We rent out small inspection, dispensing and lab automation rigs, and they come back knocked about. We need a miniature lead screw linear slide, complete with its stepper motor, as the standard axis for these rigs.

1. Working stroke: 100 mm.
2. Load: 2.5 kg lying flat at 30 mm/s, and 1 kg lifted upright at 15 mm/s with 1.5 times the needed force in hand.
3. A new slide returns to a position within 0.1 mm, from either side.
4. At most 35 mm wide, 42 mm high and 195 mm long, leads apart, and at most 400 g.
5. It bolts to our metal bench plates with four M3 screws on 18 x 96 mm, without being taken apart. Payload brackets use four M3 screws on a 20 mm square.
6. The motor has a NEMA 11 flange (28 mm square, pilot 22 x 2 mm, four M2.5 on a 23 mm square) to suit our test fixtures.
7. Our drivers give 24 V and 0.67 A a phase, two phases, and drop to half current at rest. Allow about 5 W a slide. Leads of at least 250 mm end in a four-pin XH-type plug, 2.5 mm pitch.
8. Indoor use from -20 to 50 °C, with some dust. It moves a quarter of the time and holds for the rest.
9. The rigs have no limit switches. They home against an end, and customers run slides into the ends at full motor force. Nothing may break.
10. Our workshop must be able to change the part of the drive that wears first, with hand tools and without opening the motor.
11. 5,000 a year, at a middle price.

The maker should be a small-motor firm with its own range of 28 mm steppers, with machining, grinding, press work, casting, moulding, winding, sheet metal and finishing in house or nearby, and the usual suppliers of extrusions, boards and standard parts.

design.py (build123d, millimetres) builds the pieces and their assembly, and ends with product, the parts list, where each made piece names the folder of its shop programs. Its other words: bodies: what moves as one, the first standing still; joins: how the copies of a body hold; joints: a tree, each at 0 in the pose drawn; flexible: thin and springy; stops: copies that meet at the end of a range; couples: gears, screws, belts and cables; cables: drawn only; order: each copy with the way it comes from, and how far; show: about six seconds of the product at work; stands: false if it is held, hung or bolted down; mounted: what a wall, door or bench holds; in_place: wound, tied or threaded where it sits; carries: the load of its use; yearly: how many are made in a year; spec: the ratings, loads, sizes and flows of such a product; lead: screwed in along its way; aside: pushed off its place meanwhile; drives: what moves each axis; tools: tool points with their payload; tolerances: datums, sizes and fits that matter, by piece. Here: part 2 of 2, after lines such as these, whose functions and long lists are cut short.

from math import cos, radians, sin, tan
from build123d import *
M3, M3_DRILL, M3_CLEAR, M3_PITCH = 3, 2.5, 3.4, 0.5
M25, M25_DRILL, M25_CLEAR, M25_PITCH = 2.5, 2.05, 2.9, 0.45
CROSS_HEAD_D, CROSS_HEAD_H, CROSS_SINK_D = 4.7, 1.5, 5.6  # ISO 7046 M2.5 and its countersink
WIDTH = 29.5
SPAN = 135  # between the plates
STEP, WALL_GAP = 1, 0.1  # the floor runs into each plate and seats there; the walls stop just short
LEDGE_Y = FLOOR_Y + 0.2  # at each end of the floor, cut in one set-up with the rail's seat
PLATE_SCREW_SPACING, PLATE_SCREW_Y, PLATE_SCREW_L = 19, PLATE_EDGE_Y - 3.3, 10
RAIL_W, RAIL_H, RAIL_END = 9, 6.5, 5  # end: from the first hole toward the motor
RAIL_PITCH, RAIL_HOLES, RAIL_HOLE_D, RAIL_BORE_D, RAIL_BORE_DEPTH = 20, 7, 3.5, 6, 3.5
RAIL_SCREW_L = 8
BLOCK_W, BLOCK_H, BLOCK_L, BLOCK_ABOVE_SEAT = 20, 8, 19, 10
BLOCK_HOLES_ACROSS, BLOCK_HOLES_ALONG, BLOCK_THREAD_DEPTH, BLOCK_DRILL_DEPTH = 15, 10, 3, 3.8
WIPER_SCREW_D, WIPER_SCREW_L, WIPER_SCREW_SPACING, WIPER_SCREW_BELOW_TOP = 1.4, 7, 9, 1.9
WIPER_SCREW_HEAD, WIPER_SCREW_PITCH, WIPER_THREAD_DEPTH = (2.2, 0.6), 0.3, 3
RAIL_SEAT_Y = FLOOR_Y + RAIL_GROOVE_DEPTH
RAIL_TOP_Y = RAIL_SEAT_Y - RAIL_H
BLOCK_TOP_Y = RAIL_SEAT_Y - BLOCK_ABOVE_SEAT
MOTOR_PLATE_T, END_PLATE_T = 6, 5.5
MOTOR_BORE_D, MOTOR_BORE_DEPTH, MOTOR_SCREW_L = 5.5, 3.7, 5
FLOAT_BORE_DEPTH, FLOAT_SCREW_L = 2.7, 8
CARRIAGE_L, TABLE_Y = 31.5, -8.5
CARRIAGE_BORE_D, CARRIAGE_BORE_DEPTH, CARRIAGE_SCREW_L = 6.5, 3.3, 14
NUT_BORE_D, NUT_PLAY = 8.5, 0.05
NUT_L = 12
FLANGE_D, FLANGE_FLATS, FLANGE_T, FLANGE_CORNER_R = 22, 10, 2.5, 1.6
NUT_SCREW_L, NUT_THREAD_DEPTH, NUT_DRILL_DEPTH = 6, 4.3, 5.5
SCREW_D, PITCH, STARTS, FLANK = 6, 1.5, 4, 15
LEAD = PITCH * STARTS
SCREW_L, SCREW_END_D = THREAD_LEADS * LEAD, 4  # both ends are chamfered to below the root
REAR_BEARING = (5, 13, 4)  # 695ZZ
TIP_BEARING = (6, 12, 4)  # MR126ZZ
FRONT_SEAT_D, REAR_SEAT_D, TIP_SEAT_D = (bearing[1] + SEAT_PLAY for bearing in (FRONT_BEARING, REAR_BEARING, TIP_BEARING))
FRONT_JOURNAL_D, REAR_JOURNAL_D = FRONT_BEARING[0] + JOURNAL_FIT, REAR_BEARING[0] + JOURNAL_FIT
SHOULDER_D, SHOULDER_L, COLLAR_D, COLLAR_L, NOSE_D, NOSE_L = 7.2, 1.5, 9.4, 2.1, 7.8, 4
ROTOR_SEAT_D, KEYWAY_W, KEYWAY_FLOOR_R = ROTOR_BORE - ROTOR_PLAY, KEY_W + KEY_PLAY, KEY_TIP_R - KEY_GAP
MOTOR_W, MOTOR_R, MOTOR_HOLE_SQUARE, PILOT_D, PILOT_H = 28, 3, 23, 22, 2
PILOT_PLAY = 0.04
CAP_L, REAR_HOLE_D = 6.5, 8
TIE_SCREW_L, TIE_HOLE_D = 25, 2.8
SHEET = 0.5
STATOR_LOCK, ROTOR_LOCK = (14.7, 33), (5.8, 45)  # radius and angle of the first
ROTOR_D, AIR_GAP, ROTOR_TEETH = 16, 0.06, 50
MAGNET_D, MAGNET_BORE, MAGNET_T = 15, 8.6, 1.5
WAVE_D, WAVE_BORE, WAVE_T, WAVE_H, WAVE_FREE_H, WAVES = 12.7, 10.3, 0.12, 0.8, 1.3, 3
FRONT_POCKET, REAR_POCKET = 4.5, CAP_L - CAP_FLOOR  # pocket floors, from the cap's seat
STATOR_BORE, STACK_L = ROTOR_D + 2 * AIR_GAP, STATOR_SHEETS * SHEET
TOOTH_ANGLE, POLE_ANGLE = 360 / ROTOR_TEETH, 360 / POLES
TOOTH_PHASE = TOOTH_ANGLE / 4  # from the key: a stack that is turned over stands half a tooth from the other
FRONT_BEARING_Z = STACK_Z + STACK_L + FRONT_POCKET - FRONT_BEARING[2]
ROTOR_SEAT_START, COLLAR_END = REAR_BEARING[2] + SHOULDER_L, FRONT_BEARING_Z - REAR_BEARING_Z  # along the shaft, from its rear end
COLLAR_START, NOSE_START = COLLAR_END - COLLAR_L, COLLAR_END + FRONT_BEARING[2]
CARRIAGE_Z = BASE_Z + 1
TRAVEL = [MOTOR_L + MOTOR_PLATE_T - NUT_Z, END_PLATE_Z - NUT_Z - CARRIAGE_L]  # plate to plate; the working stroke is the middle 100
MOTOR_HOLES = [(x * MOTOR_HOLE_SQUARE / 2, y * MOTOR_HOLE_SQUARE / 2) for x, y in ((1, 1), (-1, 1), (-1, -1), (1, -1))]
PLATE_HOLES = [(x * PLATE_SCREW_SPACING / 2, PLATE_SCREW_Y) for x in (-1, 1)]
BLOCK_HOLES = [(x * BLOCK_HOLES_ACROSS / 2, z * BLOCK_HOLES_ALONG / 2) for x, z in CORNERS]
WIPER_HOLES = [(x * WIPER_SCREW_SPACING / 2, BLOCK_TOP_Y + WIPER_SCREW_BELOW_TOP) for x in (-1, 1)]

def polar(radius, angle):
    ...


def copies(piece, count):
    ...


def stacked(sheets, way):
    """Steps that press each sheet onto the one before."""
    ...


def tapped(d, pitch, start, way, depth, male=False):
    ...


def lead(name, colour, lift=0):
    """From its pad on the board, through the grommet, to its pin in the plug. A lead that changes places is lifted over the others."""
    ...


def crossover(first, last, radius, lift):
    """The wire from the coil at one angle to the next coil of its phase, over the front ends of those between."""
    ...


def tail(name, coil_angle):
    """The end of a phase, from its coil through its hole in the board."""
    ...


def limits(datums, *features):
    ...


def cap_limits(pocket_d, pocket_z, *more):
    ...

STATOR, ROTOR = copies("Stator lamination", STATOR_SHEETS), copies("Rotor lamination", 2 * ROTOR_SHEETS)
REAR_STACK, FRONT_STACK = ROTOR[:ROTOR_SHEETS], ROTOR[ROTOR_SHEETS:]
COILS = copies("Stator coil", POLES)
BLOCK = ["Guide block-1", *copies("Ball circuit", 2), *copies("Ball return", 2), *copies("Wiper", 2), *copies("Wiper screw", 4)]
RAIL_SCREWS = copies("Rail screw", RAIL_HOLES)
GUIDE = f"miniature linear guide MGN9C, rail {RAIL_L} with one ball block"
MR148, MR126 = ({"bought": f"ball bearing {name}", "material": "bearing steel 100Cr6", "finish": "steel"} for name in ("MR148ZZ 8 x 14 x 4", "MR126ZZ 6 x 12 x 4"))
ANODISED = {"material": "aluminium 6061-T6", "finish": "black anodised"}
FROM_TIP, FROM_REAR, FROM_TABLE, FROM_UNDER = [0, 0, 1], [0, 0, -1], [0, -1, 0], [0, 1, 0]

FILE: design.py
product = {
    "name": "Miniature lead screw linear slide, NEMA 11 stepper, 100 mm stroke",
    "yearly": 5000,
    "pieces": {
        "Base": {"folder": "base", **ANODISED, "material": "aluminium 6063-T6"},
        "Motor plate": {"folder": "motor_plate", **ANODISED},
        "End plate": {"folder": "end_plate", **ANODISED},
        "Carriage": {"folder": "carriage", **ANODISED},
        "Lead nut": {"folder": "lead_nut", "material": "brass C360", "finish": "brass"},
        # The motor's pieces and their tools are those of the maker's whole range of 28 mm steppers.
        "Rotor shaft": {"folder": "rotor_shaft", "material": "stainless steel 304", "finish": "stainless steel"},
        "Motor front cap": {"folder": "motor_front_cap", "material": "aluminium A380", "finish": "black paint",
                            "threads": [tapped(M25, M25_PITCH, (x, y, 0), FROM_TIP, CAP_L) for x, y in MOTOR_HOLES]},
        "Motor rear cap": {"folder": "motor_rear_cap", "material": "aluminium A380", "finish": "black paint"},
        "Stator lamination": {"folder": "stator_lamination", "material": "electrical steel M400-50A", "finish": "black paint"},
        "Rotor lamination": {"folder": "rotor_lamination", "material": "electrical steel M400-50A", "finish": "steel"},
        "Coil former": {"folder": "coil_former", "material": "PA6", "finish": "white plastic"},
        "Lead grommet": {"folder": "lead_grommet", "material": "rubber EPDM", "finish": "black rubber"},
        "Winding board": {"folder": "winding_board", "material": "FR4", "finish": "green plastic"},
        "Lead screw": {"bought": f"rolled lead screw bar Tr{SCREW_D} x {LEAD:g} (P{PITCH}), {STARTS} starts, right hand, cut to {SCREW_L:g}",
                       "material": "stainless steel 304", "finish": "stainless steel"},
        "Stator coil": {"bought": "enamelled copper wire 0.19 class B, wound 46 turns, 0.67 A, 1.4 ohm", "material": "copper", "finish": "copper", "grams": 0.6},
        "Rotor magnet": {"bought": f"neodymium ring magnet N42SH {MAGNET_D} x {MAGNET_BORE} x {MAGNET_T}, magnetised along its axis", "material": "neodymium", "finish": "nickel", "grams": 1.3},
        "Motor bearing outer ring": {"bought": "BEARING 695"},
        "Motor bearing inner ring": {"bought": "BEARING 695"},
        "Front bearing outer ring": {**MR148, "grams": 1.5},
        "Front bearing inner ring": {**MR148, "grams": 0.7},
        "Tip bearing outer ring": {**MR126, "grams": 1.2},
        "Tip bearing inner ring": {**MR126, "grams": 0.5},
        "Wave washer": {"bought": f"wave spring washer {WAVE_BORE} x {WAVE_D} x {WAVE_T}, free height {WAVE_FREE_H}", "material": "spring steel", "finish": "blackened steel", "flexible": True},
        "Guide rail": {"bought": GUIDE, "material": "stainless steel 420", "finish": "steel", "grams": 50},
        "Guide block": {"bought": GUIDE, "material": "stainless steel 420", "finish": "steel", "grams": 14,
                        "threads": [*[tapped(M3, M3_PITCH, (x, BLOCK_TOP_Y, z), FROM_UNDER, BLOCK_THREAD_DEPTH) for x, z in BLOCK_HOLES],
                                    *[tapped(WIPER_SCREW_D, WIPER_SCREW_PITCH, (x, y, end * BLOCK_L / 2), (0, 0, -end), WIPER_THREAD_DEPTH) for x, y in WIPER_HOLES for end in (-1, 1)]]},
        "Ball circuit": {"bought": GUIDE, "material": "bearing steel 100Cr6", "finish": "steel"},
        "Ball return": {"bought": GUIDE, "material": "acetal (POM)", "finish": "black plastic"},
        "Wiper": {"bought": GUIDE, "material": "rubber NBR", "finish": "black rubber"},
        "Wiper screw": {"bought": GUIDE, "material": "stainless steel 304", "finish": "steel",
                        "threads": [tapped(WIPER_SCREW_D, WIPER_SCREW_PITCH, (0, 0, 0), FROM_REAR, WIPER_SCREW_L, male=True)]},
        # These screws go in with medium thread lock.
        "Rail screw": {"bought": f"ISO4762 M3x{RAIL_SCREW_L}", "finish": "blackened steel"},
        "Carriage screw": {"bought": f"ISO4762 M3x{CARRIAGE_SCREW_L}", "finish": "blackened steel"},
        "Plate screw": {"bought": f"ISO10642 M2.5x{PLATE_SCREW_L}", "finish": "blackened steel"},
        "Motor plate screw": {"bought": f"ISO4762 M2.5x{FLOAT_SCREW_L}", "finish": "blackened steel"},
        "Tie screw": {"bought": f"cross-head pan screw JIS B 1111 M2.5x{TIE_SCREW_L}", "material": "cold-heading steel C10C", "finish": "zinc steel",
                      "threads": [tapped(M25, M25_PITCH, (0, 0, 0), FROM_REAR, TIE_SCREW_L, male=True)]},
        "Motor screw": {"bought": f"ISO7045 M2.5x{MOTOR_SCREW_L}", "finish": "zinc steel"},
        "Nut screw": {"bought": f"countersunk cross-head screw ISO 7046 M2.5x{NUT_SCREW_L}", "material": "cold-heading steel C10C", "finish": "zinc steel",
                      "threads": [tapped(M25, M25_PITCH, (0, 0, -CROSS_HEAD_H), FROM_REAR, NUT_SCREW_L - CROSS_HEAD_H, male=True)]},
        "Motor plug": {"bought": "four-pin plug JST XHP-4 with crimp contacts, 3 A", "material": "PA6", "finish": "white plastic", "grams": 0.5},
    },
    "bodies": {
        "frame": ["Base-1"],
        # The tip bearing's inner ring is a slip fit, and only friction turns it with the screw
        "rotor": ["Lead screw-1", "Rotor shaft-1", *ROTOR, "Rotor magnet-1", "Front bearing inner ring-1", "Motor bearing inner ring-1", "Tip bearing inner ring-1"],
        "carriage": ["Carriage-1", *BLOCK, *copies("Carriage screw", 4), "Lead nut-1", *copies("Nut screw", 2)],
    },
    "joins": [
        *[[a, b, "press"] for stack in (STATOR, REAR_STACK, FRONT_STACK) for a, b in zip(stack, stack[1:])],  # interlocks
        *[[sheet, "Rotor shaft-1", "glue"] for sheet in ROTOR],  # the key carries the torque
        *[["Rotor magnet-1", stack[0], "glue"] for stack in (REAR_STACK, FRONT_STACK)],
        ["Lead screw-1", "Rotor shaft-1", "weld"],  # by laser, round the socket's mouth, with the screw held true by its flanks
        # The rings below get retaining compound for 180 C; a press fit in aluminium would let go when the motor is hot.
        # The front bearing takes the thrust both ways: outward on collar and pocket floor, inward on 100 and 160 mm2 of bond.
        *[[ring, "Rotor shaft-1", "press"] for ring in ("Front bearing inner ring-1", "Motor bearing inner ring-1")],
        ["Front bearing outer ring-1", "Motor front cap-1", "glue"],
        ["Tip bearing outer ring-1", "End plate-1", "glue"],
        *[[coil, former, "tie"] for coil in COILS for former in copies("Coil former", 2)],
        ["Winding board-1", "Coil former-1", "glue"],
        ["Lead grommet-1", STATOR[0], "glue"],  # tacked on, so that it finds its notch in the rear cap
    ],
    "joints": [
        {"name": "slide", "type": "slide", "on": "frame", "moves": "carriage", "at": [0, RAIL_TOP_Y, CARRIAGE_Z], "axis": [0, 0, 1], "range": TRAVEL},
        {"name": "screw", "type": "hinge", "on": "frame", "moves": "rotor", "at": [0, 0, FRONT_BEARING_Z], "axis": [0, 0, 1]},
    ],
    "couples": [{"follows": "screw", "drive": "slide", "ratio": -360 / LEAD, "starts": STARTS, "between": ["Lead screw-1", "Lead nut-1"]}],
    "stops": [{"joint": "slide", "at": TRAVEL[0], "between": ["Carriage-1", "Motor plate-1"]},
              {"joint": "slide", "at": TRAVEL[1], "between": ["Carriage-1", "End plate-1"]}],
    # Through a lead of 6 at 62 % efficiency: rated is the 0.020 N m that the motor pulls at the full 30 mm/s (19 N up to 7 mm/s);
    # peak is its 0.06 N m at standstill. For a reserve of 1.5, 1 kg is lifted upright at up to 15 mm/s; 2.5 kg lying flat runs at full speed.
    # The screw does not lock itself: without current an upright payload may sink.
    "drives": [{"joint": "slide", "by": [STATOR[10], ROTOR[4]], "rated": 13, "peak": 39, "speed": 30, "brake": False}],
    "tools": [{"on": "Carriage-1", "at": [0, TABLE_Y, CARRIAGE_Z], "payload_kg": 1}],
    # Supply: a separate 24 V two-phase chopper driver, set to 0.67 A a phase, reaches the motor through the plug.
    # At rest it drops to half current (1.3 W, holding 19 N); with the base bolted to metal that keeps the UL1007 leads under their 80 C.
    # Phase A, 5.6 ohm: pin 1, black lead, board, coils at 0, 90, 270 and 180 degrees, board, green lead, pin 2.
    # Phase B, 5.6 ohm: pin 3, red lead, board, coils at 45, 315, 225 and 135 degrees, board, blue lead, pin 4.
    # The coils of a phase are wound one way at 0 and 180 (45 and 225) degrees, the other way between.
    # The slide has no brake, encoder, switch or fan; the machine's stop button cuts the driver's supply.
    "cables": [
        lead("A+", "black"), lead("A-", "green"), lead("B+", "red", lift=3), lead("B-", "blue"),
        tail("A+", 0), tail("B+", 45), tail("B-", 135), tail("A-", 180),
        crossover(0, 90, 10.7, 1), crossover(90, 270, 10.4, 1.6), crossover(270, 180, 10.7, 1),
        crossover(45, -45, 10.1, 1), crossover(315, 225, 10.1, 1), crossover(225, 135, 10.1, 1),
    ],
    "order": [
        {"group": "front stack", "steps": stacked(FRONT_STACK, FROM_TIP)},
        {"group": "rear stack", "steps": stacked(REAR_STACK, FROM_REAR)},
        {"group": "rotor", "steps": [
            {"put": ["Rotor shaft-1"]},
            {"put": ["@front stack"], "from": FROM_REAR, "travel": 25},
            {"put": ["Rotor magnet-1"], "from": FROM_REAR, "travel": 20},
            {"put": ["@rear stack"], "from": FROM_REAR, "travel": 20},
            # Once bonded, the rotor is ground on its shaft, between centres.
            {"put": ["Lead screw-1"], "from": FROM_TIP, "travel": 25},
            {"put": ["Front bearing inner ring-1", "Front bearing outer ring-1"], "from": FROM_TIP, "travel": 160},
            {"put": ["Motor bearing inner ring-1", "Motor bearing outer ring-1"], "from": FROM_REAR, "travel": 10}]},
        {"group": "stator", "steps": [
            # The die closes each stack at its height, within 0.25. The stack is then painted outside, and its bore honed in one pass.
            *stacked(STATOR, FROM_TIP),
            {"put": ["Coil former-1"], "from": FROM_REAR, "travel": 12},
            {"put": ["Coil former-2"], "from": FROM_TIP, "travel": 12},
            {"put": COILS, "in_place": "wound"},
            {"put": ["Winding board-1"], "from": FROM_REAR, "travel": 6},
            {"put": ["Lead grommet-1"], "from": FROM_UNDER, "travel": 8}]},
        # The motor is built up on its rear cap, whose pocket holds the wave washer.
        {"put": ["Motor rear cap-1"]},
        {"put": ["Wave washer-1"], "from": FROM_TIP, "travel": 10},
        {"put": ["@stator"], "from": FROM_TIP, "travel": 12},
        {"put": ["@rotor"], "from": FROM_TIP, "travel": 32},
        {"put": ["Motor front cap-1"], "from": FROM_TIP, "travel": 160},
        {"put": copies("Tie screw", 4), "from": FROM_REAR, "travel": 30},
        {"put": ["Motor plug-1"], "from": FROM_UNDER, "travel": 10},
        {"put": ["Motor plate-1"], "from": FROM_TIP, "travel": 150},
        {"put": copies("Motor screw", 4), "from": FROM_TIP, "travel": 12},
        {"group": "carriage", "steps": [
            {"put": ["Carriage-1"]},
            {"put": ["Lead nut-1"], "from": FROM_REAR, "travel": 15},
            {"put": copies("Nut screw", 2), "from": FROM_REAR, "travel": 10}]},
        {"put": ["@carriage"], "from": FROM_TIP, "travel": 90, "lead": LEAD, "at": [0, 0, CARRIAGE_Z]},
        {"group": "guide", "steps": [
            {"put": ["Base-1"]},
            {"put": ["Guide rail-1", *BLOCK], "from": FROM_TABLE, "travel": 15},
            {"put": RAIL_SCREWS[:3] + RAIL_SCREWS[4:], "from": FROM_TABLE, "travel": 15},
            {"put": RAIL_SCREWS[3:4], "from": FROM_TABLE, "travel": 15, "aside": {name: [0, 0, 30] for name in BLOCK}}]},
        {"put": ["@guide"], "from": FROM_UNDER, "travel": 20},
        {"put": copies("Motor plate screw", 2), "from": FROM_REAR, "travel": 15},  # finger tight
        {"group": "end", "steps": [
            {"put": ["End plate-1"]},
            {"put": ["Tip bearing outer ring-1", "Tip bearing inner ring-1"], "from": FROM_REAR, "travel": 8}]},
        {"put": ["@end"], "from": FROM_TIP, "travel": 10},
        {"put": copies("Plate screw", 2), "from": FROM_TIP, "travel": 15},
        {"put": copies("Carriage screw", 4), "from": FROM_TABLE, "travel": 20},
        # Lining up: the carriage's screws are tightened at the far end, which sets the nut sideways. Then the carriage is run
        # to the motor, where the nut draws the motor plate into line, and the plate's screws are tightened from behind.
    ],
    "show": [{"move": {"slide": 49}, "seconds": 1.7}, {"move": {"slide": -51}, "seconds": 3.4}, {"move": {"slide": 0}, "seconds": 1.7}],
    "tolerances": {
        # Height of the nut on the screw. At the motor it is set. At the far end ledge, bearing seat, guide (0.04), nut bore and the
        # fits leave 0.07 (root sum square), which the play of thread and tip takes up; at worst 0.17, where the screw gives to 30 N.
        # Bores are sized before the anodising, which takes 0.01 of their play.
        "Base": limits([[RAIL_W / 4, RAIL_SEAT_Y, RAIL_PITCH / 2], [0, PLATE_SCREW_Y, SPAN / 2 + STEP]],
                       {"at": [WIDTH / 4, LEDGE_Y, (SPAN + STEP) / 2], "place": 0.02},
                       *[{"at": [x, y, end * (SPAN / 2 - STEP)], "position": 0.1} for x, y in PLATE_HOLES for end in (-1, 1)]),
        "End plate": limits([[0, PLATE_SCREW_Y, STEP], [0, LEDGE_Y, STEP / 2]],
                            {"at": [TIP_SEAT_D / 2, 0, TIP_BEARING[2] / 2], "size": "H7", "position": 0.04},
                            *[{"at": [x, y, 2 * STEP], "position": 0.1} for x, y in PLATE_HOLES]),
        "Motor plate": limits([[0, MOTOR_W / 2, MOTOR_PLATE_T], [(PILOT_D + PILOT_PLAY) / 2, 0, MOTOR_PLATE_T - PILOT_H / 2]],
                              {"at": [(PILOT_D + PILOT_PLAY) / 2, 0, MOTOR_PLATE_T - PILOT_H / 2], "size": "H7"},
                              *[{"at": [x, y, 2 * STEP], "position": 0.1} for x, y in PLATE_HOLES]),
        "Carriage": limits([[0, BLOCK_TOP_Y, 0]], {"at": [NUT_BORE_D / 2, 0, 0], "size": "H7", "position": 0.06}),
        "Lead nut": limits([[0, FLANGE_FLATS / 2 - 0.3, FLANGE_T]], {"at": [(NUT_BORE_D - NUT_PLAY) / 2, 0, NUT_L / 2], "size": "h7"}),
        # Air gap. Bore 0.004, register 0.011, pocket 0.014 and 0.010, bearing 0.005 and rotor 0.005 take 0.049 of it at worst.
        "Motor front cap": cap_limits(FRONT_SEAT_D, FRONT_POCKET, {"at": [PILOT_D / 2, 0, CAP_L + PILOT_H / 2], "size": "h8"}),
        "Motor rear cap": cap_limits(REAR_SEAT_D, REAR_POCKET),
        "Stator lamination": limits([[MOTOR_W / 2 - 1, 0, 0]], {"at": [STATOR_BORE / 2, 0, SHEET / 2], "size": [-0.008, 0]}),
        "Rotor lamination": limits([[ROTOR_LOCK[0], 0, 0]],
                                   {"at": [*polar(ROTOR_D / 2, TOOTH_PHASE + TOOTH_ANGLE / 2), SHEET / 2], "size": [-0.008, 0], "position": 0.01}),
        "Rotor shaft": limits([[(COLLAR_D + FRONT_JOURNAL_D) / 4, 0, COLLAR_END], [FRONT_JOURNAL_D / 2, 0, (COLLAR_END + NOSE_START) / 2]],
                              {"at": [FRONT_JOURNAL_D / 2, 0, (COLLAR_END + NOSE_START) / 2], "size": [-0.004, 0.002]},
                              {"at": [REAR_JOURNAL_D / 2, 0, REAR_BEARING[2] / 2], "size": [-0.004, 0.001], "position": 0.008},
                              {"at": [-ROTOR_SEAT_D / 2, 0, COLLAR_START / 2], "size": "h6"},
                              {"at": [SCREW_D / 2, 0, NOSE_START], "size": "H7", "position": 0.02},
                              {"at": [(SHOULDER_D + REAR_JOURNAL_D) / 4, 0, REAR_BEARING[2]], "place": 0.03},
                              {"at": [-(COLLAR_D + ROTOR_SEAT_D) / 4, 0, COLLAR_START], "place": 0.03}),
    },
    "stands": False,  # in use it is bolted down through the base's floor
    "mounted": ["Base-1"],
    "carries": [{"on": ["Carriage-1"], "newtons": 25, "way": FROM_UNDER}],  # 2.5 kg when the slide lies flat
    "spec": {"grams": 330, "size": [None, None, 176], "volts": 24, "watts": 5, "celsius": [-20, 50],
             "mates": [["Motor front cap-1", "NEMA 11"], ["Carriage-1", "holes 20"]],
             "loads": [{"on": "Carriage-1", "newtons": 39, "way": FROM_REAR, "at": [0, TABLE_Y, CARRIAGE_Z]}]},
}
